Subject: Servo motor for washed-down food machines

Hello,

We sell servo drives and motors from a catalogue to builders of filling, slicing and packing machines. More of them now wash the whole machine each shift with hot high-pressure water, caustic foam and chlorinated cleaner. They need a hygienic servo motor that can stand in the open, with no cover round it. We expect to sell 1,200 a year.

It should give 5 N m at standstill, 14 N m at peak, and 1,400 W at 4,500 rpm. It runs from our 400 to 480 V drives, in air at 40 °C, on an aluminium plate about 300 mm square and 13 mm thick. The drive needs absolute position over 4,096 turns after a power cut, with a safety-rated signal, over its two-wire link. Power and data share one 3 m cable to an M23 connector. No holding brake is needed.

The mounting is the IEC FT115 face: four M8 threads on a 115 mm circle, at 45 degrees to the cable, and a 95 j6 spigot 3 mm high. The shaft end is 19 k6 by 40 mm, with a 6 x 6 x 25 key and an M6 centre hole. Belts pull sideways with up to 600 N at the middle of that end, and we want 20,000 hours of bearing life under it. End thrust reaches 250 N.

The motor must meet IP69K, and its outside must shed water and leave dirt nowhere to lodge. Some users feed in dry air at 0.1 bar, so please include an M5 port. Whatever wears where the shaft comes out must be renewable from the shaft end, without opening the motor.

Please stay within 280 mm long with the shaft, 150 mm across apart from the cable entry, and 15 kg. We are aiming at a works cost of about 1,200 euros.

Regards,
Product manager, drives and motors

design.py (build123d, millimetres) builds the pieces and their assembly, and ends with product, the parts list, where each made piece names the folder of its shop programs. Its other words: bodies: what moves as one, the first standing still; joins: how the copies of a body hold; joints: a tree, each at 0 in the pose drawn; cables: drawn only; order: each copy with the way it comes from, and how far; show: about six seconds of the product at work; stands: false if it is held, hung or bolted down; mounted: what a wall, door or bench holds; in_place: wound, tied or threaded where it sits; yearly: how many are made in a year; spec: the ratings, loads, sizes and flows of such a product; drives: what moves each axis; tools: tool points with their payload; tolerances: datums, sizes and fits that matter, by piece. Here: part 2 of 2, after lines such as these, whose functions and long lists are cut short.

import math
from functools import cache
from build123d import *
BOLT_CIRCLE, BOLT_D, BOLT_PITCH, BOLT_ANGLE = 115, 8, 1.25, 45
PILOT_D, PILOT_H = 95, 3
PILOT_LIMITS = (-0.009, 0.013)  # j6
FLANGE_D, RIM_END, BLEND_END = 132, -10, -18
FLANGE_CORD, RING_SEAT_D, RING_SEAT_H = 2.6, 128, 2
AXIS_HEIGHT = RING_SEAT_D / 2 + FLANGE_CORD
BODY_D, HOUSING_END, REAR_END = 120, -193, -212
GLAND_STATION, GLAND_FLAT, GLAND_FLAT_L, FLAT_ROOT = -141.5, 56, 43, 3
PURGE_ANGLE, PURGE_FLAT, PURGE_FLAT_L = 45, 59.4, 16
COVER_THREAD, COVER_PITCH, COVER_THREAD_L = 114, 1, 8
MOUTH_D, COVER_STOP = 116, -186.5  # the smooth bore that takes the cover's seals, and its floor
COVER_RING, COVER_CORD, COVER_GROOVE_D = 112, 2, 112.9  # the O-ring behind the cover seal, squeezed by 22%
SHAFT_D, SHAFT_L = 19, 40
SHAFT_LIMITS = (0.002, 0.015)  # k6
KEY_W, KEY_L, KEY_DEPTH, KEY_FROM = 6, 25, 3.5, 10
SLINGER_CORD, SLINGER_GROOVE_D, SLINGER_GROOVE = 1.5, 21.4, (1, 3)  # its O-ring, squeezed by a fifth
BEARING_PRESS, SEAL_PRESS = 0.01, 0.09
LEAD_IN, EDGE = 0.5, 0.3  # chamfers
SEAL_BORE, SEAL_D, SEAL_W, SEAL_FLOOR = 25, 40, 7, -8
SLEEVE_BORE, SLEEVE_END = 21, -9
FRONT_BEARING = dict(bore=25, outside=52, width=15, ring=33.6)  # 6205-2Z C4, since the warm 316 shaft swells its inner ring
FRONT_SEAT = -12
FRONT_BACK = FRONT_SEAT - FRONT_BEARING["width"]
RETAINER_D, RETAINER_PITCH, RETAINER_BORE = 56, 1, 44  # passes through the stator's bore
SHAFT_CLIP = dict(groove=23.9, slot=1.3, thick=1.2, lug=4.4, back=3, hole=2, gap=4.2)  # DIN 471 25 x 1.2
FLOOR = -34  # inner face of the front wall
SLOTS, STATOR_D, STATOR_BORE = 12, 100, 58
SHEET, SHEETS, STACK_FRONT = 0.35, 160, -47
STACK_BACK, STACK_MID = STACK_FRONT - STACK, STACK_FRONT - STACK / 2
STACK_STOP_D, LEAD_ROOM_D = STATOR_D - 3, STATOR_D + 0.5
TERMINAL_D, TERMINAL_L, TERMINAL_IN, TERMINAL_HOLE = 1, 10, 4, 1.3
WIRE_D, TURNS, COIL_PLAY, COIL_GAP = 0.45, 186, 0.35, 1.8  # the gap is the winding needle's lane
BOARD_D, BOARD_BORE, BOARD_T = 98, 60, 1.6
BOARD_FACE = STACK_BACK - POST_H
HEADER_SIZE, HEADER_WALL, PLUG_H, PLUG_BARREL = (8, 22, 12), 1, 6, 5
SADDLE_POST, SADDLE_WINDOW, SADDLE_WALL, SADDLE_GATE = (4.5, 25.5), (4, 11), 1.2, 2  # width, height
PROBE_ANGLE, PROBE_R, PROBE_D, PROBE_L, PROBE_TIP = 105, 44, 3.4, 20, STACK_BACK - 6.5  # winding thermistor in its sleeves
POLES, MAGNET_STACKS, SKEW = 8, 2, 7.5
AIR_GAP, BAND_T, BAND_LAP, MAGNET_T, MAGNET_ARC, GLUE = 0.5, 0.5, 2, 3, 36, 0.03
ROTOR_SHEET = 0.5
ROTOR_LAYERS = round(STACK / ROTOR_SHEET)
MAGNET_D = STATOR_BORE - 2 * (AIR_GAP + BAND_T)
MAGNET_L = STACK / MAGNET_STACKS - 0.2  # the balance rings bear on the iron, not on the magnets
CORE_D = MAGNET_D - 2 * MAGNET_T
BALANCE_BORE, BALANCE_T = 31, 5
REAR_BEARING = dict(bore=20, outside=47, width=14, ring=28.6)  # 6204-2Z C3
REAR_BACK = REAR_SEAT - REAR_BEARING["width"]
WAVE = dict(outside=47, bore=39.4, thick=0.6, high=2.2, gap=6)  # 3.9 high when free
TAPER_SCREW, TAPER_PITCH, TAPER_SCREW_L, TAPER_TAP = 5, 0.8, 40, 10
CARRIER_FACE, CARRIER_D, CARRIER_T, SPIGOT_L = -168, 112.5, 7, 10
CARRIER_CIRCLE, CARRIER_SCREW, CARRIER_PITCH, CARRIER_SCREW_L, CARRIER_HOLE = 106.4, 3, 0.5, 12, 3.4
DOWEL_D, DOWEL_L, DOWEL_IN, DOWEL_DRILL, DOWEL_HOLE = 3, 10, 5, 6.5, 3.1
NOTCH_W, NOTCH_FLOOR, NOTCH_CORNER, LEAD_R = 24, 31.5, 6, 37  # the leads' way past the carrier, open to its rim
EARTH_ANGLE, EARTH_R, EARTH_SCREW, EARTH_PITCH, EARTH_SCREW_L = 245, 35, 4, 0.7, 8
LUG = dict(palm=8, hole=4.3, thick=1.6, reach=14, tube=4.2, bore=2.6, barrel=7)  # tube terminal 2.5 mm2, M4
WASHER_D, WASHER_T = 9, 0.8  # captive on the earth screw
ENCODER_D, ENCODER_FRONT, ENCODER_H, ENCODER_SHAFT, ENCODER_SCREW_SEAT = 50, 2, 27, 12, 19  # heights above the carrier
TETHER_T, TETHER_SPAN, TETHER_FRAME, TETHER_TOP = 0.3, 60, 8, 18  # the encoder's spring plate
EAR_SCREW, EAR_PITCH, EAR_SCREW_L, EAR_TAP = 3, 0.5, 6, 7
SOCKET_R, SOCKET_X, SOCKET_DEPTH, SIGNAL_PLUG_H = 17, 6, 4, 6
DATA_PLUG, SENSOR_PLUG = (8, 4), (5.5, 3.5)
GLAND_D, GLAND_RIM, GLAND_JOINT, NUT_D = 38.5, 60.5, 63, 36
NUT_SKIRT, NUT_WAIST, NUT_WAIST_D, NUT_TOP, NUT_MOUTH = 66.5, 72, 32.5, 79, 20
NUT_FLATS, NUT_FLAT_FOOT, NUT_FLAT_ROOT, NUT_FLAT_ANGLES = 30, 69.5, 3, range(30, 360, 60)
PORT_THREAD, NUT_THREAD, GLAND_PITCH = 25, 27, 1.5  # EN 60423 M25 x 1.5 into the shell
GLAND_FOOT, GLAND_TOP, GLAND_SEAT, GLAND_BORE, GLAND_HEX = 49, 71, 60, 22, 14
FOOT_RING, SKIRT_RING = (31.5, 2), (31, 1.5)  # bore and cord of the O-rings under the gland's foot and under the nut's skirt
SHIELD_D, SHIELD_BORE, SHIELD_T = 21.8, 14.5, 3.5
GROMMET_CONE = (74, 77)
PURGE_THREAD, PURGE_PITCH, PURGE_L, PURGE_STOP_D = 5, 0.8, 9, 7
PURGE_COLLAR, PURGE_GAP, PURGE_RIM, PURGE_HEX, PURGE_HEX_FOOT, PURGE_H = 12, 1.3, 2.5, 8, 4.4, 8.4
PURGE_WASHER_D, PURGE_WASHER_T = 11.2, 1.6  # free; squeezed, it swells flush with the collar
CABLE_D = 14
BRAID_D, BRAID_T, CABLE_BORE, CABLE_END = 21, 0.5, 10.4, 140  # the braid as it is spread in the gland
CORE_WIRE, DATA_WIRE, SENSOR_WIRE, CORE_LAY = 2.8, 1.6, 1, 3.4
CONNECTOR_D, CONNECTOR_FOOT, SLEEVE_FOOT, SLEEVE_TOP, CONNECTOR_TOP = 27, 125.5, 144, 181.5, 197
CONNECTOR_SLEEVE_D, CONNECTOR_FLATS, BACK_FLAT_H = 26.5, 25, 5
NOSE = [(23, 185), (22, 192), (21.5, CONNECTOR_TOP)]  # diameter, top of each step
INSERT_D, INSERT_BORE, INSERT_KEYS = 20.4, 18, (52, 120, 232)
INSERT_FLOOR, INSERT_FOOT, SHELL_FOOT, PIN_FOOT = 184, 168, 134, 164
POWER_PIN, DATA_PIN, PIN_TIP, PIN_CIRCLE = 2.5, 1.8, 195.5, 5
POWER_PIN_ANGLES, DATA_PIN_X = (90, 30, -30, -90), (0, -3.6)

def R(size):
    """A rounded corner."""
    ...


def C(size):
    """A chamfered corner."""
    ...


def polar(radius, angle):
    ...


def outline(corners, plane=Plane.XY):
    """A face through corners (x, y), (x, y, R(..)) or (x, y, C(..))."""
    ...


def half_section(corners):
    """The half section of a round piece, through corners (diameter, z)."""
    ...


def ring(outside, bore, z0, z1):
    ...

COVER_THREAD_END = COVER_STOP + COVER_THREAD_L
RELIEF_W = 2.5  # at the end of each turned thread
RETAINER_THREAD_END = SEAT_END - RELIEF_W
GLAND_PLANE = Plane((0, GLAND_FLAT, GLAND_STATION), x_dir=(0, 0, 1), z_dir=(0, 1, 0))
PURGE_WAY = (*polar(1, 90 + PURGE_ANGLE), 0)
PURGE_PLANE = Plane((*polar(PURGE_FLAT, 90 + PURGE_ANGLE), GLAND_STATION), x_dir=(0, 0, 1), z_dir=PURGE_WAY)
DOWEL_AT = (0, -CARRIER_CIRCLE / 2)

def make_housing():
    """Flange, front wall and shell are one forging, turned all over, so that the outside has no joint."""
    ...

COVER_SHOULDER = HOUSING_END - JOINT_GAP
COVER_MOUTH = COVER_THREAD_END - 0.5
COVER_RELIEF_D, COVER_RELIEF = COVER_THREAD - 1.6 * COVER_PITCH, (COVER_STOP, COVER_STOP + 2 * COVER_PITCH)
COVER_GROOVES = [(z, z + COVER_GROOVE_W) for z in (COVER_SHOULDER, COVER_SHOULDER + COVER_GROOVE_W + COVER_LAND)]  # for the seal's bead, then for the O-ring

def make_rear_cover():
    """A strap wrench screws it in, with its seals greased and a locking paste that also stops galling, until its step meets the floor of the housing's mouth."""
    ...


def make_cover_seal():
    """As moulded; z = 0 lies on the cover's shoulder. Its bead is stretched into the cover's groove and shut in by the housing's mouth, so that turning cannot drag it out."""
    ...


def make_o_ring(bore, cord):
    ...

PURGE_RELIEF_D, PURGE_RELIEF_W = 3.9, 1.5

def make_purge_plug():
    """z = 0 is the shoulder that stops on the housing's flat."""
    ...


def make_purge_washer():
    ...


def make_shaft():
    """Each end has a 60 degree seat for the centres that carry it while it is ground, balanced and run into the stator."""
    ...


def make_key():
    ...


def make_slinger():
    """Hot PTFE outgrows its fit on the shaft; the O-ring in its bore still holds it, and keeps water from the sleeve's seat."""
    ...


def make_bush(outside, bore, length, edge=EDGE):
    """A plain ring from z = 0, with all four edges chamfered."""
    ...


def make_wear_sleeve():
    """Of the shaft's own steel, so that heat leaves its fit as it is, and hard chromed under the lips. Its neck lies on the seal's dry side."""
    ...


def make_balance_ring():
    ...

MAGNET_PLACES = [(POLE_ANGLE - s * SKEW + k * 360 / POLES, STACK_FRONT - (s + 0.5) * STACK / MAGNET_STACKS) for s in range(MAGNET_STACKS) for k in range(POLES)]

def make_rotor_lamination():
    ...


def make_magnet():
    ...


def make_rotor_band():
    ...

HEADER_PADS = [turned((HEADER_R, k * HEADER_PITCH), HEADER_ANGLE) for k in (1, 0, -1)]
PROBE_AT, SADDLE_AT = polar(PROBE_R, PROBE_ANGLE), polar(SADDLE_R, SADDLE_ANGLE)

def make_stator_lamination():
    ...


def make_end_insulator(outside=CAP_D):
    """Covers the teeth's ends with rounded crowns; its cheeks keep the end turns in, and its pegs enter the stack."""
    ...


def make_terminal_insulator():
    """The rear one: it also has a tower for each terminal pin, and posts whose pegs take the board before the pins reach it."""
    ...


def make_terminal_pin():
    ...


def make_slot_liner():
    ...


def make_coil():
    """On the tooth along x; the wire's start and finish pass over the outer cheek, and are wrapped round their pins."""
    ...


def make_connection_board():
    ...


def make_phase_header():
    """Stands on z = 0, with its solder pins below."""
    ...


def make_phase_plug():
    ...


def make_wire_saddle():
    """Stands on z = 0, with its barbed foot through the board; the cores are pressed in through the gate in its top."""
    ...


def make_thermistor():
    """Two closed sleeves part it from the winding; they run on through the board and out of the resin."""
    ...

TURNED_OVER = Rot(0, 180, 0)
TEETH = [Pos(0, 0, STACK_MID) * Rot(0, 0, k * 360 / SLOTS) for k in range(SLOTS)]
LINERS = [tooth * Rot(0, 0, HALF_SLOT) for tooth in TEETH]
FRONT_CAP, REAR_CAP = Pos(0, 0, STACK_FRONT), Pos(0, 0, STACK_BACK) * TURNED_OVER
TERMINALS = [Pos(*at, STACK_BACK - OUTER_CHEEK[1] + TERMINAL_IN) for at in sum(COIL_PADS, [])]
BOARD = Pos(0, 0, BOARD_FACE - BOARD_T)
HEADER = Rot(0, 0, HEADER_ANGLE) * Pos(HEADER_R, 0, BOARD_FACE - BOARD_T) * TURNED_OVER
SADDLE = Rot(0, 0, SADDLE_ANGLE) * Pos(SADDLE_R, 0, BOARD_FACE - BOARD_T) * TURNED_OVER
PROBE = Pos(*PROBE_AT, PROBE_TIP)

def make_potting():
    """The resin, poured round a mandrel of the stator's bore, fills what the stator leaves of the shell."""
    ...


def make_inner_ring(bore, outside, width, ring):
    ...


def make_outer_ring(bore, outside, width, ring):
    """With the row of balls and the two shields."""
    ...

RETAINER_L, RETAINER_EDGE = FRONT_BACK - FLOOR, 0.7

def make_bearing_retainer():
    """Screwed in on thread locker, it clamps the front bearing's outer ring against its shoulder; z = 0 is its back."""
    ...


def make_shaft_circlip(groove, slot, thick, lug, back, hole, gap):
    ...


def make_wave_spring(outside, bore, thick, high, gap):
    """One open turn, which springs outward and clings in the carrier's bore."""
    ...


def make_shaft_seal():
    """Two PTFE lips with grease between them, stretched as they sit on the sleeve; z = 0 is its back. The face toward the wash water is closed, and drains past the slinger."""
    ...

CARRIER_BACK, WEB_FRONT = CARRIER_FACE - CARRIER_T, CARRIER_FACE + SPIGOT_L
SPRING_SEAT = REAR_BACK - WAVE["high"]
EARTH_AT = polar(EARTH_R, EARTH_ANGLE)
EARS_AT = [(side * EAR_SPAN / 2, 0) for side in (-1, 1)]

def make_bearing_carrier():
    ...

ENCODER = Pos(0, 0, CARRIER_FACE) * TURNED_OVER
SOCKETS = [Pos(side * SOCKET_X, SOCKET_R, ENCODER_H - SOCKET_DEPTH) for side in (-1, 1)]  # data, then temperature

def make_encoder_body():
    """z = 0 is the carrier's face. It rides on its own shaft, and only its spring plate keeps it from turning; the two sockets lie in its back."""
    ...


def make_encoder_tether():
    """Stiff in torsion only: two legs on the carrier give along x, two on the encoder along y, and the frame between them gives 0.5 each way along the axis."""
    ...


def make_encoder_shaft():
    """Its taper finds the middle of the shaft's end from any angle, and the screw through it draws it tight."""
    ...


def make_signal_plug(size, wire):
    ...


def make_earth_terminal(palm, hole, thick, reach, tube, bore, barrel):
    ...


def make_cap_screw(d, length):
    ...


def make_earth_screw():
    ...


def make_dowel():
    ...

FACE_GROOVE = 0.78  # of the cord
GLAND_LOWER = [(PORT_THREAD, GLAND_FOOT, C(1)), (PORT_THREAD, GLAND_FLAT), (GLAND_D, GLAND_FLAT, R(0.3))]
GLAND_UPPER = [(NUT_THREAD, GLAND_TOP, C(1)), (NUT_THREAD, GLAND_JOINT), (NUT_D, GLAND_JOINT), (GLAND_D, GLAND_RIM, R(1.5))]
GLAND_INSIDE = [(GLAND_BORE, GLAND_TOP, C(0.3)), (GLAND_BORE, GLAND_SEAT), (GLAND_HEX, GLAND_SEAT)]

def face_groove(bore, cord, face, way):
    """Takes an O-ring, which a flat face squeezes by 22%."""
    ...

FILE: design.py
def make_gland_body():
    """Screwed in on thread locker, by a hexagon key in its bore, so that its outside stays smooth."""
    with BuildPart() as body:
        revolve(half_section([(GLAND_HEX - 1, GLAND_FOOT), *GLAND_LOWER, *GLAND_UPPER[::-1], *GLAND_INSIDE[:-1], (GLAND_HEX - 1, GLAND_SEAT)]), Axis.Z)
        add(face_groove(*FOOT_RING, GLAND_FLAT, 1), mode=Mode.SUBTRACT)
        add(face_groove(*SKIRT_RING, GLAND_JOINT, -1), mode=Mode.SUBTRACT)
        with BuildSketch(Plane.XY.offset(GLAND_FOOT)):
            RegularPolygon(GLAND_HEX / 2, 6, major_radius=False)
        extrude(amount=GLAND_SEAT - GLAND_FOOT, mode=Mode.SUBTRACT)
    return body.part


NUT_THREAD_END = NUT_WAIST - RELIEF_W
NUT_OUTSIDE = [(NUT_MOUTH, NUT_TOP), (NUT_WAIST_D, NUT_TOP - 1, R(2.5)), (NUT_WAIST_D, NUT_WAIST, R(3)), (NUT_D, NUT_SKIRT, R(3)), (NUT_D, GLAND_JOINT)]
NUT_CONE = [(GLAND_BORE, NUT_WAIST), (GLAND_BORE, GROMMET_CONE[0]), (NUT_MOUTH, GROMMET_CONE[1])]


def make_gland_nut():
    """Its cone squeezes the grommet onto the cable and down on the shield ring before its skirt closes on the body and its O-ring."""
    with BuildPart() as nut:
        thread = [(NUT_THREAD, GLAND_JOINT), (NUT_THREAD, NUT_THREAD_END), (NUT_THREAD + 0.3, NUT_THREAD_END), (NUT_THREAD + 0.3, NUT_WAIST)]
        revolve(half_section([*NUT_OUTSIDE, *thread, *NUT_CONE]), Axis.Z)
        flat = outline([(NUT_FLATS / 2, NUT_FLAT_FOOT, R(NUT_FLAT_ROOT)), (NUT_D, NUT_FLAT_FOOT), (NUT_D, NUT_TOP + 1), (NUT_FLATS / 2, NUT_TOP + 1)], Plane.XZ)
        for angle in NUT_FLAT_ANGLES:
            extrude(Rot(0, 0, angle) * flat, amount=NUT_D / 3, both=True, mode=Mode.SUBTRACT)
    return nut.part


SHIELD_FOOT = GLAND_SEAT + BRAID_T
GROMMET_FOOT, GROMMET_TOP = SHIELD_FOOT + SHIELD_T, NUT_TOP
GROMMET_GRIP, GROMMET_D, GROMMET_NOSE, GROMMET_LEAD = 0.8, 22.4, 20.8, 0.8  # the grip: how far its bore is under the cable's diameter


def make_grommet():
    """As moulded. Its wall is squeezed by 13% in the gland's body and by 21% in the nut's mouth, through which it can bulge."""
    with BuildPart() as grommet:
        bore = CABLE_D - GROMMET_GRIP
        outside = [(GROMMET_D, GROMMET_FOOT, C(GROMMET_LEAD)), (GROMMET_D, GROMMET_CONE[0]), (GROMMET_NOSE, GROMMET_CONE[1]), (GROMMET_NOSE, GROMMET_TOP)]
        revolve(half_section([(bore, GROMMET_FOOT), *outside, (bore, GROMMET_TOP)]), Axis.Z)
    return grommet.part


def make_shield_ring():
    """Pushed down by the grommet, it clamps the spread braid on the gland's seat: this bonds the shield to the shell."""
    return make_bush(SHIELD_D, SHIELD_BORE, SHIELD_T)


# ---------------------------------------------------------------- Cable and connector
def make_cable():
    """Jacket and braid; the cores that lie in it are among the product's cables."""
    with BuildPart() as cable:
        revolve(half_section([(CABLE_BORE, GLAND_SEAT), (BRAID_D, GLAND_SEAT), (BRAID_D, SHIELD_FOOT), (CABLE_D, SHIELD_FOOT), (CABLE_D, CABLE_END), (CABLE_BORE, CABLE_END)]), Axis.Z)
    return cable.part


def make_connector_shell():
    (lock_d, lock_top), (thread_d, thread_top), (nose_d, top) = NOSE
    with BuildPart() as shell:
        revolve(half_section([(INSERT_D, SHELL_FOOT), (lock_d, SHELL_FOOT, C(LEAD_IN)), (lock_d, lock_top, C(0.3)), (thread_d, lock_top), (thread_d, thread_top, C(0.2)),
                              (nose_d, thread_top), (nose_d, top), (INSERT_D, top)]), Axis.Z)
    return shell.part


def make_connector_sleeve():
    with BuildPart() as sleeve:
        with BuildSketch(Plane.XY.offset(SLEEVE_FOOT)):
            Circle(CONNECTOR_SLEEVE_D / 2)
            Rectangle(CONNECTOR_FLATS + 0.4, CONNECTOR_D, mode=Mode.INTERSECT)
            with Locations(*[polar(CONNECTOR_SLEEVE_D / 2 + 7.5, a + b) for a in (0, 180) for b in (-32, 32)]):
                Circle(8, mode=Mode.SUBTRACT)  # finger flutes beside each flat
        extrude(amount=SLEEVE_TOP - SLEEVE_FOOT)
        revolve(half_section([(NOSE[0][0], SLEEVE_FOOT), (CONNECTOR_D, SLEEVE_FOOT), (CONNECTOR_D, SLEEVE_TOP, R(1.5)), (NOSE[0][0], SLEEVE_TOP)]), Axis.Z, mode=Mode.INTERSECT)
    return sleeve.part


BACK_NUT_FLOOR = CONNECTOR_FOOT + 2


def make_connector_nut():
    with BuildPart() as nut:
        revolve(half_section([(CABLE_D + 0.5, CONNECTOR_FOOT), (CONNECTOR_D, CONNECTOR_FOOT, R(0.6)), (CONNECTOR_D, SLEEVE_FOOT), (NOSE[0][0], SLEEVE_FOOT),
                              (NOSE[0][0], SHELL_FOOT), (INSERT_D, SHELL_FOOT), (INSERT_D, BACK_NUT_FLOOR), (CABLE_D + 0.5, BACK_NUT_FLOOR)]), Axis.Z)
        with BuildSketch(Plane.XY.offset(CONNECTOR_FOOT)):
            Circle(CONNECTOR_D)
            Rectangle(2 * CONNECTOR_D, CONNECTOR_FLATS + 0.5, mode=Mode.SUBTRACT)
        extrude(amount=BACK_FLAT_H, mode=Mode.SUBTRACT)
    return nut.part


def make_connector_clamp():
    """The back nut squeezes it onto the jacket."""
    return ring(INSERT_D, CABLE_D - GROMMET_GRIP, BACK_NUT_FLOOR, CABLE_END)


POWER_PINS = [polar(PIN_CIRCLE, a) for a in POWER_PIN_ANGLES]  # W, U, V, earth
DATA_PINS = [(x, 0) for x in DATA_PIN_X]


def make_connector_insert():
    with BuildPart() as insert:
        revolve(half_section([(0, INSERT_FOOT), (INSERT_D, INSERT_FOOT), (INSERT_D, CONNECTOR_TOP), (INSERT_BORE, CONNECTOR_TOP), (INSERT_BORE, INSERT_FLOOR), (0, INSERT_FLOOR)]), Axis.Z)
        with BuildSketch(Plane.XY.offset(INSERT_FLOOR)):
            with Locations(*[polar(INSERT_BORE / 2, a) for a in INSERT_KEYS]):
                Circle(0.7)
        extrude(amount=CONNECTOR_TOP - INSERT_FLOOR)
        with BuildSketch(Plane.XY.offset(INSERT_FOOT)):
            for pins, d in ((POWER_PINS, POWER_PIN), (DATA_PINS, DATA_PIN)):
                with Locations(*pins):
                    Circle(d / 2)
        extrude(amount=INSERT_FLOOR - INSERT_FOOT, mode=Mode.SUBTRACT)
    return insert.part


def make_pin(d):
    with BuildPart() as pin:
        revolve(half_section([(0, PIN_FOOT), (d + 1, PIN_FOOT), (d + 1, INSERT_FOOT), (d, INSERT_FOOT), (d, PIN_TIP, R(0.45 * d)), (0, PIN_TIP)]), Axis.Z)
    return pin.part


# ---------------------------------------------------------------- Assembly
MOTOR = Pos(0, 0, AXIS_HEIGHT) * Location(Plane.YZ)  # the shaft points along +x, the cable up
GLAND = Pos(GLAND_STATION, 0, AXIS_HEIGHT)
PURGE = MOTOR * Location(PURGE_PLANE)
EARTH = MOTOR * Pos(*EARTH_AT, CARRIER_FACE) * Rot(0, 0, EARTH_ANGLE - 105) * Rot(180, 0, 0)


def station(z):
    return MOTOR * Pos(0, 0, z)


if __name__ == "__main__":
    stator_sheet, rotor_sheet, magnet, balance_ring = make_stator_lamination(), make_rotor_lamination(), make_magnet(), make_balance_ring()
    carrier_screw, encoder_screw = make_cap_screw(CARRIER_SCREW, CARRIER_SCREW_L), make_cap_screw(EAR_SCREW, EAR_SCREW_L)
    power_pin, data_pin = make_pin(POWER_PIN), make_pin(DATA_PIN)
    rotor_sheets = [station(STACK_FRONT - (k + 0.5) * ROTOR_SHEET) * Rot(0, 180 * (k >= ROTOR_LAYERS / MAGNET_STACKS), 0) for k in range(ROTOR_LAYERS)]
    carrier_screws = [station(CARRIER_BACK) * Pos(*polar(CARRIER_CIRCLE / 2, BOLT_ANGLE + 90 * k)) * TURNED_OVER for k in range(4)]
    assembly = Compound(children=[
        MOTOR * make_housing(),  # Housing-1
        MOTOR * make_rear_cover(),  # Rear cover-1
        station(COVER_SHOULDER) * make_cover_seal(),  # Cover seal-1
        station(sum(COVER_GROOVES[1]) / 2) * make_o_ring(COVER_RING, COVER_CORD),  # Cover O-ring-1
        station(FLANGE_CORD / 2 - RING_SEAT_H) * make_o_ring(RING_SEAT_D, FLANGE_CORD),  # Flange O-ring-1
        PURGE * make_purge_plug(),  # Purge plug-1
        PURGE * Pos(0, 0, PURGE_GAP / 2) * make_purge_washer(),  # Purge washer-1
        *[station(STACK_FRONT - (k + 1) * SHEET) * stator_sheet for k in range(SHEETS)],  # Stator lamination
        MOTOR * FRONT_CAP * make_end_insulator(),  # End insulator-1
        MOTOR * REAR_CAP * make_terminal_insulator(),  # Terminal insulator-1
        *[MOTOR * place * make_terminal_pin() for place in TERMINALS],  # Terminal pin
        *[MOTOR * place * make_slot_liner() for place in LINERS],  # Slot liner
        *[MOTOR * place * make_coil() for place in TEETH],  # Coil
        MOTOR * BOARD * make_connection_board(),  # Connection board-1
        MOTOR * HEADER * make_phase_header(),  # Phase header-1
        MOTOR * HEADER * make_phase_plug(),  # Phase plug-1
        MOTOR * SADDLE * make_wire_saddle(),  # Wire saddle-1
        MOTOR * PROBE * make_thermistor(),  # Thermistor-1
        MOTOR * make_potting(),  # Potting-1
        MOTOR * make_shaft(),  # Shaft-1
        Pos(KEY_FROM + KEY_L / 2, 0, AXIS_HEIGHT + SHAFT_D / 2 - KEY_DEPTH) * make_key(),  # Key-1
        MOTOR * make_slinger(),  # Slinger-1
        station(sum(SLINGER_GROOVE) / 2) * make_o_ring(SHAFT_D, SLINGER_CORD),  # Slinger O-ring-1
        station(SLEEVE_END) * make_wear_sleeve(),  # Wear sleeve-1
        station(SEAL_FLOOR) * make_shaft_seal(),  # Shaft seal-1
        *[place * rotor_sheet for place in rotor_sheets],  # Rotor lamination
        *[station(z) * Rot(0, 0, angle) * magnet for angle, z in MAGNET_PLACES],  # Magnet
        *[station(z) * balance_ring for z in (STACK_FRONT, STACK_BACK - BALANCE_T)],  # Balance ring
        MOTOR * make_rotor_band(),  # Rotor band-1
        station(FRONT_BACK) * make_inner_ring(**FRONT_BEARING),  # Front bearing inner ring-1
        station(FRONT_BACK) * make_outer_ring(**FRONT_BEARING),  # Front bearing outer ring-1
        station(FLOOR) * make_bearing_retainer(),  # Bearing retainer-1
        station(FRONT_SEAT) * make_shaft_circlip(**SHAFT_CLIP),  # Shaft circlip-1
        station(REAR_BACK) * make_inner_ring(**REAR_BEARING),  # Rear bearing inner ring-1
        station(REAR_BACK) * make_outer_ring(**REAR_BEARING),  # Rear bearing outer ring-1
        station(SPRING_SEAT) * make_wave_spring(**WAVE),  # Wave spring-1
        MOTOR * make_bearing_carrier(),  # Bearing carrier-1
        MOTOR * Pos(*DOWEL_AT, CARRIER_FACE + DOWEL_IN - DOWEL_L) * make_dowel(),  # Carrier dowel-1
        *[place * carrier_screw for place in carrier_screws],  # Carrier screw
        MOTOR * ENCODER * make_encoder_body(),  # Encoder body-1
        MOTOR * ENCODER * make_encoder_shaft(),  # Encoder shaft-1
        MOTOR * ENCODER * make_encoder_tether(),  # Encoder spring plate-1
        MOTOR * ENCODER * Pos(0, 0, ENCODER_SCREW_SEAT) * make_cap_screw(TAPER_SCREW, TAPER_SCREW_L),  # Taper screw-1
        *[MOTOR * ENCODER * Pos(*at, TETHER_T) * encoder_screw for at in EARS_AT],  # Encoder screw
        MOTOR * ENCODER * SOCKETS[0] * make_signal_plug(DATA_PLUG, DATA_WIRE),  # Data plug-1
        MOTOR * ENCODER * SOCKETS[1] * make_signal_plug(SENSOR_PLUG, SENSOR_WIRE),  # Sensor plug-1
        EARTH * make_earth_terminal(**LUG),  # Earth terminal-1
        EARTH * Pos(0, 0, LUG["thick"] + WASHER_T) * make_earth_screw(),  # Earth screw-1
        GLAND * Pos(0, 0, GLAND_FLAT + FACE_GROOVE * FOOT_RING[1] / 2) * make_o_ring(*FOOT_RING),  # Gland O-ring-1
        GLAND * Pos(0, 0, GLAND_JOINT - FACE_GROOVE * SKIRT_RING[1] / 2) * make_o_ring(*SKIRT_RING),  # Nut O-ring-1
        GLAND * make_gland_body(),  # Gland body-1
        GLAND * Pos(0, 0, SHIELD_FOOT) * make_shield_ring(),  # Shield ring-1
        GLAND * make_grommet(),  # Grommet-1
        GLAND * make_gland_nut(),  # Gland nut-1
        GLAND * make_cable(),  # Cable-1
        GLAND * make_connector_nut(),  # Connector nut-1
        GLAND * make_connector_clamp(),  # Connector clamp-1
        GLAND * make_connector_shell(),  # Connector shell-1
        GLAND * make_connector_sleeve(),  # Connector sleeve-1
        GLAND * make_connector_insert(),  # Connector insert-1
        *[GLAND * Pos(*at) * power_pin for at in POWER_PINS],  # Power pin
        *[GLAND * Pos(*at) * data_pin for at in DATA_PINS],  # Data pin
    ])


# ---------------------------------------------------------------- Product
def spot(place, x, y, z):
    return (place * Pos(x, y, z)).position


def lead(d, colour, corners):
    """A wire through these corners, each rounded to a little over three diameters."""
    through = [(corners[0], (corners[1] - corners[0]).normalized())]
    for before, corner, after in zip(corners, corners[1:], corners[2:]):
        come, go = (corner - before).normalized(), (after - corner).normalized()
        reach = max(3.3 * d * math.tan(math.radians(come.get_angle(go)) / 2), d)
        through += [(corner - come * reach, come), (corner + go * reach, go)]
    through.append((corners[-1], (corners[-1] - corners[-2]).normalized()))
    return {"d": d, "finish": f"{colour} plastic", "through": [["frame", list(at), list(way)] for at, way in through]}


def inside(radius, angle, z):
    return spot(MOTOR, *polar(radius, angle), z)


def down_the_cable(pin, lay, turn):
    """From a connector pin, along the jacket, to where the core turns off under the gland."""
    return [spot(GLAND, *pin, PIN_FOOT), spot(GLAND, *pin, PIN_FOOT - 6), spot(GLAND, *lay, CABLE_END + 4), spot(GLAND, *lay, turn)]


def phase_core(colour, pin, pad, radius):
    """The three lie one above another in the saddle, and each then turns down into the plug."""
    level = SADDLE_POST[1] + SADDLE_WALL + SADDLE_WINDOW[1] / 2 + (pad - 1) * (CORE_WIRE + 0.6)
    z, plug_top = BOARD_FACE - BOARD_T - level, BOARD_FACE - BOARD_T - HEADER_SIZE[2] - PLUG_H
    through_the_saddle = [spot(MOTOR * SADDLE, 0, along, level) for along in (7, -7)]
    return lead(CORE_WIRE, colour, [*down_the_cable(POWER_PINS[pin], polar(CORE_LAY, POWER_PIN_ANGLES[pin]), radius), *through_the_saddle,
                                    spot(MOTOR, *HEADER_PADS[pad], z), spot(MOTOR, *HEADER_PADS[pad], plug_top + PLUG_BARREL)])


def into_socket(socket, wire, side, level):
    """Through the carrier's notch, over the encoder's edge and down into its plug."""
    place, across = MOTOR * ENCODER * SOCKETS[socket], side * (wire + 0.4) / 2
    high = SIGNAL_PLUG_H + 3.3 * wire + 0.5
    return [spot(place, across, level - SOCKET_R, -ENCODER_H - SPIGOT_L + 2), spot(place, across, level - SOCKET_R, high), spot(place, across, 0, high), spot(place, across, 0, SIGNAL_PLUG_H - 2)]


def data_core(colour, pin, lay, level):
    return lead(DATA_WIRE, colour, [*down_the_cable(DATA_PINS[pin], lay, level), *into_socket(0, DATA_WIRE, 2 * pin - 1, level)])


def sensor_lead(side):
    x, y = PROBE_AT[0] - side * SENSOR_WIRE * 0.6, PROBE_AT[1]
    return lead(SENSOR_WIRE, "white", [spot(MOTOR, x, y, PROBE_TIP - PROBE_L), spot(MOTOR, x, y, PROBE_TIP - PROBE_L - 6), spot(MOTOR, x, LEAD_R - 3, GLAND_STATION), *into_socket(1, SENSOR_WIRE, side, LEAD_R - 3)])


def earth_core():
    mouth = (LUG["reach"], 0, LUG["tube"] / 2)
    return lead(CORE_WIRE, "yellow-green", [*down_the_cable(POWER_PINS[3], polar(CORE_LAY, POWER_PIN_ANGLES[3]), LEAD_R + 1), inside(LEAD_R + 2, 100, CARRIER_BACK - 6),
                                            inside(LEAD_R + 3, 140, CARRIER_BACK - 6), inside(LEAD_R + 3, 175, CARRIER_BACK - 1), spot(EARTH, mouth[0] + 6, *mouth[1:]), spot(EARTH, *mouth)])


def copies(name, count):
    return [f"{name}-{k + 1}" for k in range(count)]


def made(folder, material, finish, **more):
    return {"folder": folder, "material": material, "finish": finish, **more}


def bought(name, material, finish, **more):
    return {"bought": name, "material": material, "finish": finish, **more}


def thread(male, d, pitch, start, end):
    ends = [[0, 0, z] if isinstance(z, (int, float)) else list(z) for z in (start, end)]
    return {"male": male, "d": d, "pitch": pitch, "from": ends[0], "to": ends[1]}


def put(names, way, travel):
    return {"put": [names] if isinstance(names, str) else names, "from": list(way), "travel": travel}


FRONT, REAR, UP, DOWN = (1, 0, 0), (-1, 0, 0), (0, 0, 1), (0, 0, -1)
PURGE_OUT = (0, *PURGE_WAY[:2])
STATOR_SHEETS, ROTOR_SHEETS = copies("Stator lamination", SHEETS), copies("Rotor lamination", ROTOR_LAYERS)
COILS, MAGNETS = copies("Coil", SLOTS), copies("Magnet", POLES * MAGNET_STACKS)
TERMINAL_PINS = copies("Terminal pin", len(TERMINALS))
PINS = [*copies("Power pin", len(POWER_PINS)), *copies("Data pin", len(DATA_PINS))]
STAINLESS, POLISHED = "stainless steel 316", "stainless steel"
CONNECTOR = "M23 quick-lock hybrid cable connector, 4 power pins 630 V 30 A and 2 data pins, IP67"
ENCODER_NAME = "absolute encoder with taper shaft and spring plate, 23 bits and 4096 turns, SIL 2, two-wire digital link, 7-12 V 1.5 W, 115 C"
GLAND_NAME = "hygienic EMC cable gland M25 x 1.5 for 14 mm cable, 316 with EPDM seals, IP69K, 130 C"
FRONT_BEARING_NAME, REAR_BEARING_NAME = (f"ball bearing {size}, heat stabilised, long-life polyurea grease for 160 C" for size in ("6205-2Z C4", "6204-2Z C3"))

product = {
    "name": "Hygienic stainless servo motor, 115 mm frame",
    "yearly": 1200,
    "pieces": {
        "Housing": made("housing", STAINLESS, POLISHED, threads=[
            thread(False, COVER_THREAD, COVER_PITCH, COVER_STOP, COVER_THREAD_END),
            thread(False, RETAINER_D, RETAINER_PITCH, FLOOR, RETAINER_THREAD_END),
            thread(False, PORT_THREAD, GLAND_PITCH, GLAND_PLANE.origin, (0, LEAD_ROOM_D / 2, GLAND_STATION)),
            thread(False, PURGE_THREAD, PURGE_PITCH, PURGE_PLANE.origin, (*polar(LEAD_ROOM_D / 2, 90 + PURGE_ANGLE), GLAND_STATION))]),
        "Rear cover": made("rear_cover", STAINLESS, POLISHED, threads=[thread(True, COVER_THREAD, COVER_PITCH, COVER_MOUTH, COVER_RELIEF[1])]),
        "Cover seal": made("cover_seal", "silicone", "#4a48d8 rubber"),
        "Cover O-ring": bought(f"ORING {COVER_RING}x{COVER_CORD}", "rubber FKM", "black rubber"),
        "Flange O-ring": bought("O-ring AS568-159, food grade", "rubber FKM", "#4a48d8 rubber"),  # 126.67 x 2.62, drawn as it is stretched onto its seat
        "Purge plug": made("purge_plug", STAINLESS, POLISHED, threads=[thread(True, PURGE_THREAD, PURGE_PITCH, -PURGE_L, -PURGE_RELIEF_W)]),
        "Purge washer": bought(f"hygienic sealing washer {PURGE_STOP_D} x {PURGE_WASHER_D} x {PURGE_WASHER_T}, food grade", "silicone", "#4a48d8 rubber"),
        "Stator lamination": made("stator_lamination", "electrical steel M270-35A", "dark grey steel"),
        "End insulator": made("end_insulator", "PPS-GF40", "#e6dfc8 plastic"),
        "Terminal insulator": made("terminal_insulator", "PPS-GF40", "#e6dfc8 plastic"),
        "Terminal pin": bought(f"knurled coil former pin {TERMINAL_D} x {TERMINAL_L}, tinned", "phosphor bronze", "tin", grams=0.07),
        "Slot liner": made("slot_liner", "PET", "white plastic"),
        "Coil": bought(f"enamelled copper winding wire {WIRE_D} mm, class H, {TURNS} turns", "copper", "copper", grams=43),
        "Connection board": made("connection_board", "FR4", "green"),
        "Phase header": bought("keyed board header, 3 pins at 7.62 mm, 630 V 20 A, 150 C", "PPS-GF40", "#d9d4c0 plastic", grams=3),
        "Phase plug": bought("keyed crimp plug with friction lock, 3 contacts at 7.62 mm, 630 V 20 A, 150 C", "PPS-GF40", "#d9d4c0 plastic", grams=4),
        "Wire saddle": bought("snap-in wire saddle on a 25 mm post, PA46, 150 C", "PA46", "white plastic", grams=0.8),
        "Thermistor": bought(f"winding temperature sensor Pt1000, double-sleeved probe {PROBE_D} x {PROBE_L} and leads with reinforced insulation to IEC 61800-5-1, 6 kV impulse, 200 C", "ceramic", "white plastic", grams=1),
        "Potting": bought("two-part epoxy potting resin, heat conducting, class H", "epoxy resin", "#3a332c plastic", grams=220),
        "Shaft": made("shaft", STAINLESS, POLISHED),
        "Key": bought(f"parallel key DIN6885 A {KEY_W} x {KEY_W} x {KEY_L}, stainless", STAINLESS, POLISHED, grams=6.8),
        "Slinger": made("slinger", "PTFE", "#d8d8d8 plastic"),
        "Slinger O-ring": bought(f"ORING {SHAFT_D}x{SLINGER_CORD}", "rubber FKM", "black rubber"),
        "Wear sleeve": made("wear_sleeve", STAINLESS, "chrome"),
        "Shaft seal": bought(f"rotary shaft seal {SEAL_BORE} x {SEAL_D} x {SEAL_W}, flush-faced, two light PTFE lips in a 316 case, filled with food-grade grease", "PTFE", "grey plastic", grams=16),
        "Rotor lamination": made("rotor_lamination", "electrical steel M400-50A", "dark grey steel"),
        "Magnet": bought(f"arc magnet NdFeB N42UH, R{MAGNET_D / 2:g} x R{CORE_D / 2:g} x {MAGNET_L:g}, {MAGNET_ARC} degrees, 180 C", "neodymium", "nickel", grams=10.3),
        "Balance ring": made("balance_ring", "stainless steel 303", "bright steel"),
        "Rotor band": bought("glass banding tape, resin impregnated, class H", "glass fibre tape", "black plastic", grams=9),
        "Front bearing inner ring": bought(FRONT_BEARING_NAME, "bearing steel", "bright steel", grams=38),
        "Front bearing outer ring": bought(FRONT_BEARING_NAME, "bearing steel", "bright steel", grams=92),
        "Bearing retainer": made("bearing_retainer", "stainless steel 303", "bright steel", threads=[thread(True, RETAINER_D, RETAINER_PITCH, 0, RETAINER_L)]),
        "Shaft circlip": bought("shaft circlip DIN 471 25 x 1.2, groove 23.9 x 1.3", "spring steel", "blackened spring steel", grams=1.8),
        "Rear bearing inner ring": bought(REAR_BEARING_NAME, "bearing steel", "bright steel", grams=30),
        "Rear bearing outer ring": bought(REAR_BEARING_NAME, "bearing steel", "bright steel", grams=78),
        "Wave spring": bought("single-turn wave spring for a 47 mm bearing bore, 47 x 39.4 x 0.6, 90 N", "spring steel", "bright steel", grams=2.4, flexible=True),
        "Bearing carrier": made("bearing_carrier", "stainless steel 303", "bright steel"),
        "Carrier dowel": {"bought": f"ISO2338 {DOWEL_D}x{DOWEL_L}"},
        "Carrier screw": {"bought": f"ISO4762 M{CARRIER_SCREW}x{CARRIER_SCREW_L} with locking patch"},
        "Encoder body": bought(ENCODER_NAME, "aluminium", "black plastic", grams=110),
        "Encoder shaft": bought(ENCODER_NAME, "steel", "bright steel", grams=17),
        "Encoder spring plate": bought(ENCODER_NAME, "stainless spring steel 301", "bright steel", grams=4),
        "Taper screw": {"bought": f"ISO4762 M{TAPER_SCREW}x{TAPER_SCREW_L} with locking patch"},
        "Encoder screw": {"bought": f"ISO4762 M{EAR_SCREW}x{EAR_SCREW_L} with locking patch"},
        "Data plug": bought("keyed crimp plug with friction lock, 2 contacts at 2 mm, 50 V 2 A", "PA6-GF30 V0", "white plastic", grams=0.3),
        "Sensor plug": bought("keyed crimp plug with friction lock, 2 contacts at 1.4 mm, 50 V 1 A", "PA6-GF30 V0", "white plastic", grams=0.2),
        "Earth terminal": bought("bare ring terminal 2.5 mm2, M4", "copper, tinned", "tin", grams=1.2),
        "Earth screw": bought(f"socket cap screw M{EARTH_SCREW} x {EARTH_SCREW_L} with captive conical spring washer, A2", "stainless steel 304", POLISHED, grams=2.2,
                              threads=[thread(True, EARTH_SCREW, EARTH_PITCH, -WASHER_T, -EARTH_SCREW_L)]),
        "Gland O-ring": bought(GLAND_NAME, "rubber EPDM", "#4a48d8 rubber", grams=0.4),
        "Nut O-ring": bought(GLAND_NAME, "rubber EPDM", "#4a48d8 rubber", grams=0.2),
        "Gland body": bought(GLAND_NAME, STAINLESS, POLISHED, grams=73, threads=[
            thread(True, PORT_THREAD, GLAND_PITCH, GLAND_FOOT, GLAND_FLAT), thread(True, NUT_THREAD, GLAND_PITCH, GLAND_TOP, GLAND_JOINT)]),
        "Shield ring": bought(GLAND_NAME, "brass", "nickel", grams=6),
        "Grommet": bought(GLAND_NAME, "rubber EPDM", "black rubber", grams=4),

        "Gland nut": bought(GLAND_NAME, STAINLESS, POLISHED, grams=48, threads=[thread(False, NUT_THREAD, GLAND_PITCH, GLAND_JOINT, NUT_THREAD_END)]),
        "Cable": bought("shielded continuous-flex hybrid servo cable 14 mm, 105 C, oil and water resistant, 4 x 1.5 mm2 cross-linked cores 1000 V 125 C and one data pair",
                        "TPE jacket on copper braid", "#e06a0c plastic", grams=24),
        # The connector's threads, latch and braid contact are inside the bought unit, and are not drawn
        "Connector nut": bought(CONNECTOR, "zinc", "#b4b4b4 paint", grams=24),
        "Connector clamp": bought(CONNECTOR, "rubber FKM", "black rubber", grams=4),
        "Connector shell": bought(CONNECTOR, "zinc", "#b4b4b4 paint", grams=34),
        "Connector sleeve": bought(CONNECTOR, "PA6", "#565c50 plastic", grams=6),
        "Connector insert": bought(CONNECTOR, "PBT-GF30 V0", "#c80f14 plastic", grams=8),
        "Power pin": bought(CONNECTOR, "brass", "gold", grams=1.4),
        "Data pin": bought(CONNECTOR, "brass", "gold", grams=0.8),
    },
    "tolerances": {"Shaft": {"features": [{"at": [SHAFT_D / 2, 0, SHAFT_L / 2], "size": [round(limit - BEARING_PRESS, 3) for limit in SHAFT_LIMITS]}]},
                   "Housing": {"features": [{"at": [PILOT_D / 2, 0, PILOT_H / 2], "size": list(PILOT_LIMITS)}]}},
    "bodies": {
        "frame": ["Housing-1"],
        "rotor": ["Shaft-1", "Key-1", "Slinger-1", "Slinger O-ring-1", "Wear sleeve-1", *ROTOR_SHEETS, *MAGNETS, *copies("Balance ring", 2), "Rotor band-1", "Shaft circlip-1",
                  "Front bearing inner ring-1", "Rear bearing inner ring-1", "Encoder shaft-1", "Taper screw-1"],
    },
    "joins": [
        # Both stacks are bonded by the sheets' baking varnish
        *[[a, b, "glue"] for stack in (STATOR_SHEETS, ROTOR_SHEETS) for a, b in zip(stack, stack[1:])],
        *[[sheet, "Housing-1", "press"] for sheet in (STATOR_SHEETS[0], STATOR_SHEETS[-1])],
        *[[sheet, "Shaft-1", "glue"] for sheet in (ROTOR_SHEETS[0], ROTOR_SHEETS[-2])],
        *[[pin, other, join] for k, pin in enumerate(TERMINAL_PINS) for other, join in (("Terminal insulator-1", "press"), (COILS[k // 2], "solder"), ("Connection board-1", "solder"))],
        ["Wire saddle-1", "Connection board-1", "snap"],
        ["Phase header-1", "Connection board-1", "solder"],
        ["Potting-1", "Housing-1", "glue"],
        ["Potting-1", "Thermistor-1", "glue"],
        *[[name, ROTOR_SHEETS[k // POLES * ROTOR_LAYERS // MAGNET_STACKS + 1], "glue"] for k, name in enumerate(MAGNETS)],
        ["Rotor band-1", "Magnet-1", "glue"],
        *[[name, "Shaft-1", "press"] for name in ("Balance ring-1", "Balance ring-2", "Front bearing inner ring-1", "Rear bearing inner ring-1", "Wear sleeve-1", "Slinger-1", "Key-1")],
        ["Shaft circlip-1", "Shaft-1", "snap"],
        ["Shaft seal-1", "Housing-1", "press"],
        ["Carrier dowel-1", "Housing-1", "press"],
        ["Flange O-ring-1", "Housing-1", "press"],  # held by its own stretch, until the machine's plate squeezes it by 23%
        # The plugs are held by their friction locks
        ["Phase plug-1", "Phase header-1", "press"],
        ["Data plug-1", "Encoder body-1", "press"],
        ["Sensor plug-1", "Encoder body-1", "press"],
        ["Grommet-1", "Cable-1", "press"],
        ["Connector clamp-1", "Cable-1", "press"],
    ],
    "joints": [{"name": "shaft", "type": "hinge", "on": "frame", "moves": "rotor", "at": [0, 0, AXIS_HEIGHT], "axis": list(FRONT)}],
    # 4 coils of 186 turns side by side in each phase, on a 58 x 56 bore: 300 V at 4500 rpm when cold; when hot, 5 A at stall and 15 A at peak
    # The continuous torque falls from 5 N m at stall to 3 N m at 4500 rpm, on a 305 x 305 x 13 aluminium plate in air of 40 C:
    #   at stall, 80 W in the copper: skin 99 C, gland 88 C, winding 109 C, encoder 96 C
    #   at 4500 rpm, 32 W in the copper, 39 in the iron, 3 in the magnets, 10 in the bearings and 20 in the seal: skin 109 C, gland 97 C, winding 114 C, bearings under 125 C, encoder 112 C
    "drives": [{"joint": "shaft", "by": ["Coil-1", "Magnet-1"], "rated": 5, "peak": 14, "speed": 4500 * 6, "brake": False}],
    "tools": [{"on": "Shaft-1", "at": [SHAFT_L / 2, 0, AXIS_HEIGHT], "payload_kg": 60}],  # the radial load for 20,000 hours of the front bearing
    # Supply: the servo drive in the cabinet, which also holds the fuses, the current limit and the stop circuit that cuts the phases (safe torque-off). No brake, no fan.
    #   Phases U, V, W: 400 to 480 V, 5 A, 15 A peak; power pins - brown, black and blue cores of 1.5 mm2 - phase plug - board - terminal pins - coils - star point
    #   Earth: power pin - green-yellow core - ring terminal on the carrier, which is screwed to the housing; braid - clamped on the gland's seat
    #   Encoder: 7 to 12 V, 0.15 A, supply and data on one pair; data pins - blue and white cores - data plug; the pair's twist and its own shield are not drawn
    #   Winding thermistor: read by the encoder, with reinforced insulation from the phases; two white leads - sensor plug
    "cables": [
        phase_core("brown", 1, 0, 39),
        phase_core("black", 2, 1, 33),
        phase_core("blue", 0, 2, 44),
        earth_core(),
        data_core("blue", 0, (-0.8, 0), 37),
        data_core("white", 1, (-3, 0), 39),
        sensor_lead(-1),
        sensor_lead(1),
    ],
    "order": [
        {"group": "board", "steps": [{"put": ["Connection board-1"]}, put("Phase header-1", REAR, 15), put("Wire saddle-1", REAR, 15)]},
        {"group": "terminals", "steps": [{"put": ["Terminal insulator-1"]}, put(TERMINAL_PINS, REAR, 10)]},
        {"group": "stator", "steps": [
            {"put": STATOR_SHEETS[:1]},
            *[put(sheet, REAR, 10) for sheet in STATOR_SHEETS[1:]],
            put("End insulator-1", FRONT, 15),
            put("@terminals", REAR, 15),
            put(copies("Slot liner", SLOTS), REAR, 80),
            {"put": COILS, "in_place": "wound"},
            put("@board", REAR, 15),
            put("Thermistor-1", REAR, 20)]},
        {"group": "carrier", "steps": [{"put": ["Bearing carrier-1"]}, put("Wave spring-1", FRONT, 25)]},
        {"group": "rotor", "steps": [
            {"put": ["Shaft-1"]},
            put("Balance ring-1", FRONT, 100),
            *[put(sheet, REAR, 120) for sheet in ROTOR_SHEETS],
            *[put(name, (0, *polar(1, angle)), 15) for name, (angle, z) in zip(MAGNETS, MAGNET_PLACES)],
            put("Balance ring-2", REAR, 70),
            {"put": ["Rotor band-1"], "in_place": "wound"},
            put(["Rear bearing inner ring-1", "Rear bearing outer ring-1"], REAR, 40),
            put("@carrier", REAR, 45)]},
        {"group": "gland", "steps": [{"put": ["Gland body-1"]}, put("Gland O-ring-1", DOWN, 15), put("Nut O-ring-1", UP, 15)]},
        {"group": "lead", "steps": [
            {"put": ["Cable-1"]},
            put("Shield ring-1", UP, 90),
            put("Grommet-1", UP, 90),
            put("Gland nut-1", UP, 90),
            put(["Connector nut-1", "Connector clamp-1", "Connector shell-1", "Connector sleeve-1", "Connector insert-1", *PINS], UP, 30)]},
        {"put": ["Housing-1"]},
        put("@stator", REAR, 170),
        {"put": ["Potting-1"], "in_place": "poured"},
        put(["Front bearing inner ring-1", "Front bearing outer ring-1"], REAR, 190),
        put("Bearing retainer-1", REAR, 180),
        put("Carrier dowel-1", REAR, 40),
        put("@gland", UP, 20),
        put("@lead", UP, 25),
        put("Phase plug-1", REAR, 85),  # the cores' contacts are pushed into their plugs once they are through the gland; the other leads hang out of the rear, in the carrier's notch
        # A fixture holds the housing by its pilot and runs the rotor in between two centres, so that the magnets cannot pull the band onto the teeth.
        # The front centre reaches through the bearing, and a tube round it backs the inner ring; the rear one reaches through the carrier, and stays until that is screwed down.
        put("@rotor", REAR, 240),
        put(copies("Carrier screw", 4), REAR, 40),
        put("Shaft circlip-1", FRONT, 60),
        put("Earth terminal-1", REAR, 35),
        put("Earth screw-1", REAR, 40),
        put(["Encoder body-1", "Encoder shaft-1", "Encoder spring plate-1"], REAR, 45),
        put("Taper screw-1", REAR, 50),
        put(copies("Encoder screw", 2), REAR, 40),
        put(["Data plug-1", "Sensor plug-1"], REAR, 15),
        {"group": "cover", "steps": [{"put": ["Rear cover-1"]}, put("Cover seal-1", FRONT, 20), put("Cover O-ring-1", FRONT, 20)]},
        put("@cover", REAR, 25),
        put("Wear sleeve-1", FRONT, 55),  # on food-grade paste, drawn home by a screw in the shaft's end, so that the bearing's balls take none of the force
        put("Shaft seal-1", FRONT, 55),
        {"group": "slinger", "steps": [{"put": ["Slinger-1"]}, put("Slinger O-ring-1", REAR, 10)]},
        put("@slinger", FRONT, 45),
        put("Key-1", UP, 10),
        put("Purge washer-1", PURGE_OUT, 10),
        put("Purge plug-1", PURGE_OUT, 20),
        put("Flange O-ring-1", FRONT, 50),
    ],
    "show": [{"move": {"shaft": 90}, "seconds": 0.7}, {"move": {"shaft": 180}, "seconds": 0.7}, {"move": {"shaft": 360}, "seconds": 0.9},
             {"move": {"shaft": 1440}, "seconds": 2.2, "steady": True}, {"move": {"shaft": 1080}, "seconds": 1.5}],
    "stands": False,
    "mounted": ["Housing-1"],
    # IP69K is the motor's rating; its connector is IP67 and stays out of the jet. 1400 W are 3 N m at 4500 rpm
    "spec": {"grams": 13300, "size": [SHAFT_L - REAR_END, FLANGE_D, None], "volts": 400, "watts": 1400, "ip": 69, "mates": [["Housing-1", f"PCD {BOLT_CIRCLE}"]],
             "loads": [{"on": "Shaft-1", "newtons": 600, "way": [0, 0, -1], "at": [SHAFT_L / 2, 0, AXIS_HEIGHT]},
                       {"on": "Shaft-1", "newtons": 250, "way": list(REAR), "at": [SHAFT_L / 2, 0, AXIS_HEIGHT]}, {"joint": "shaft", "newton_metres": 14}]},
}
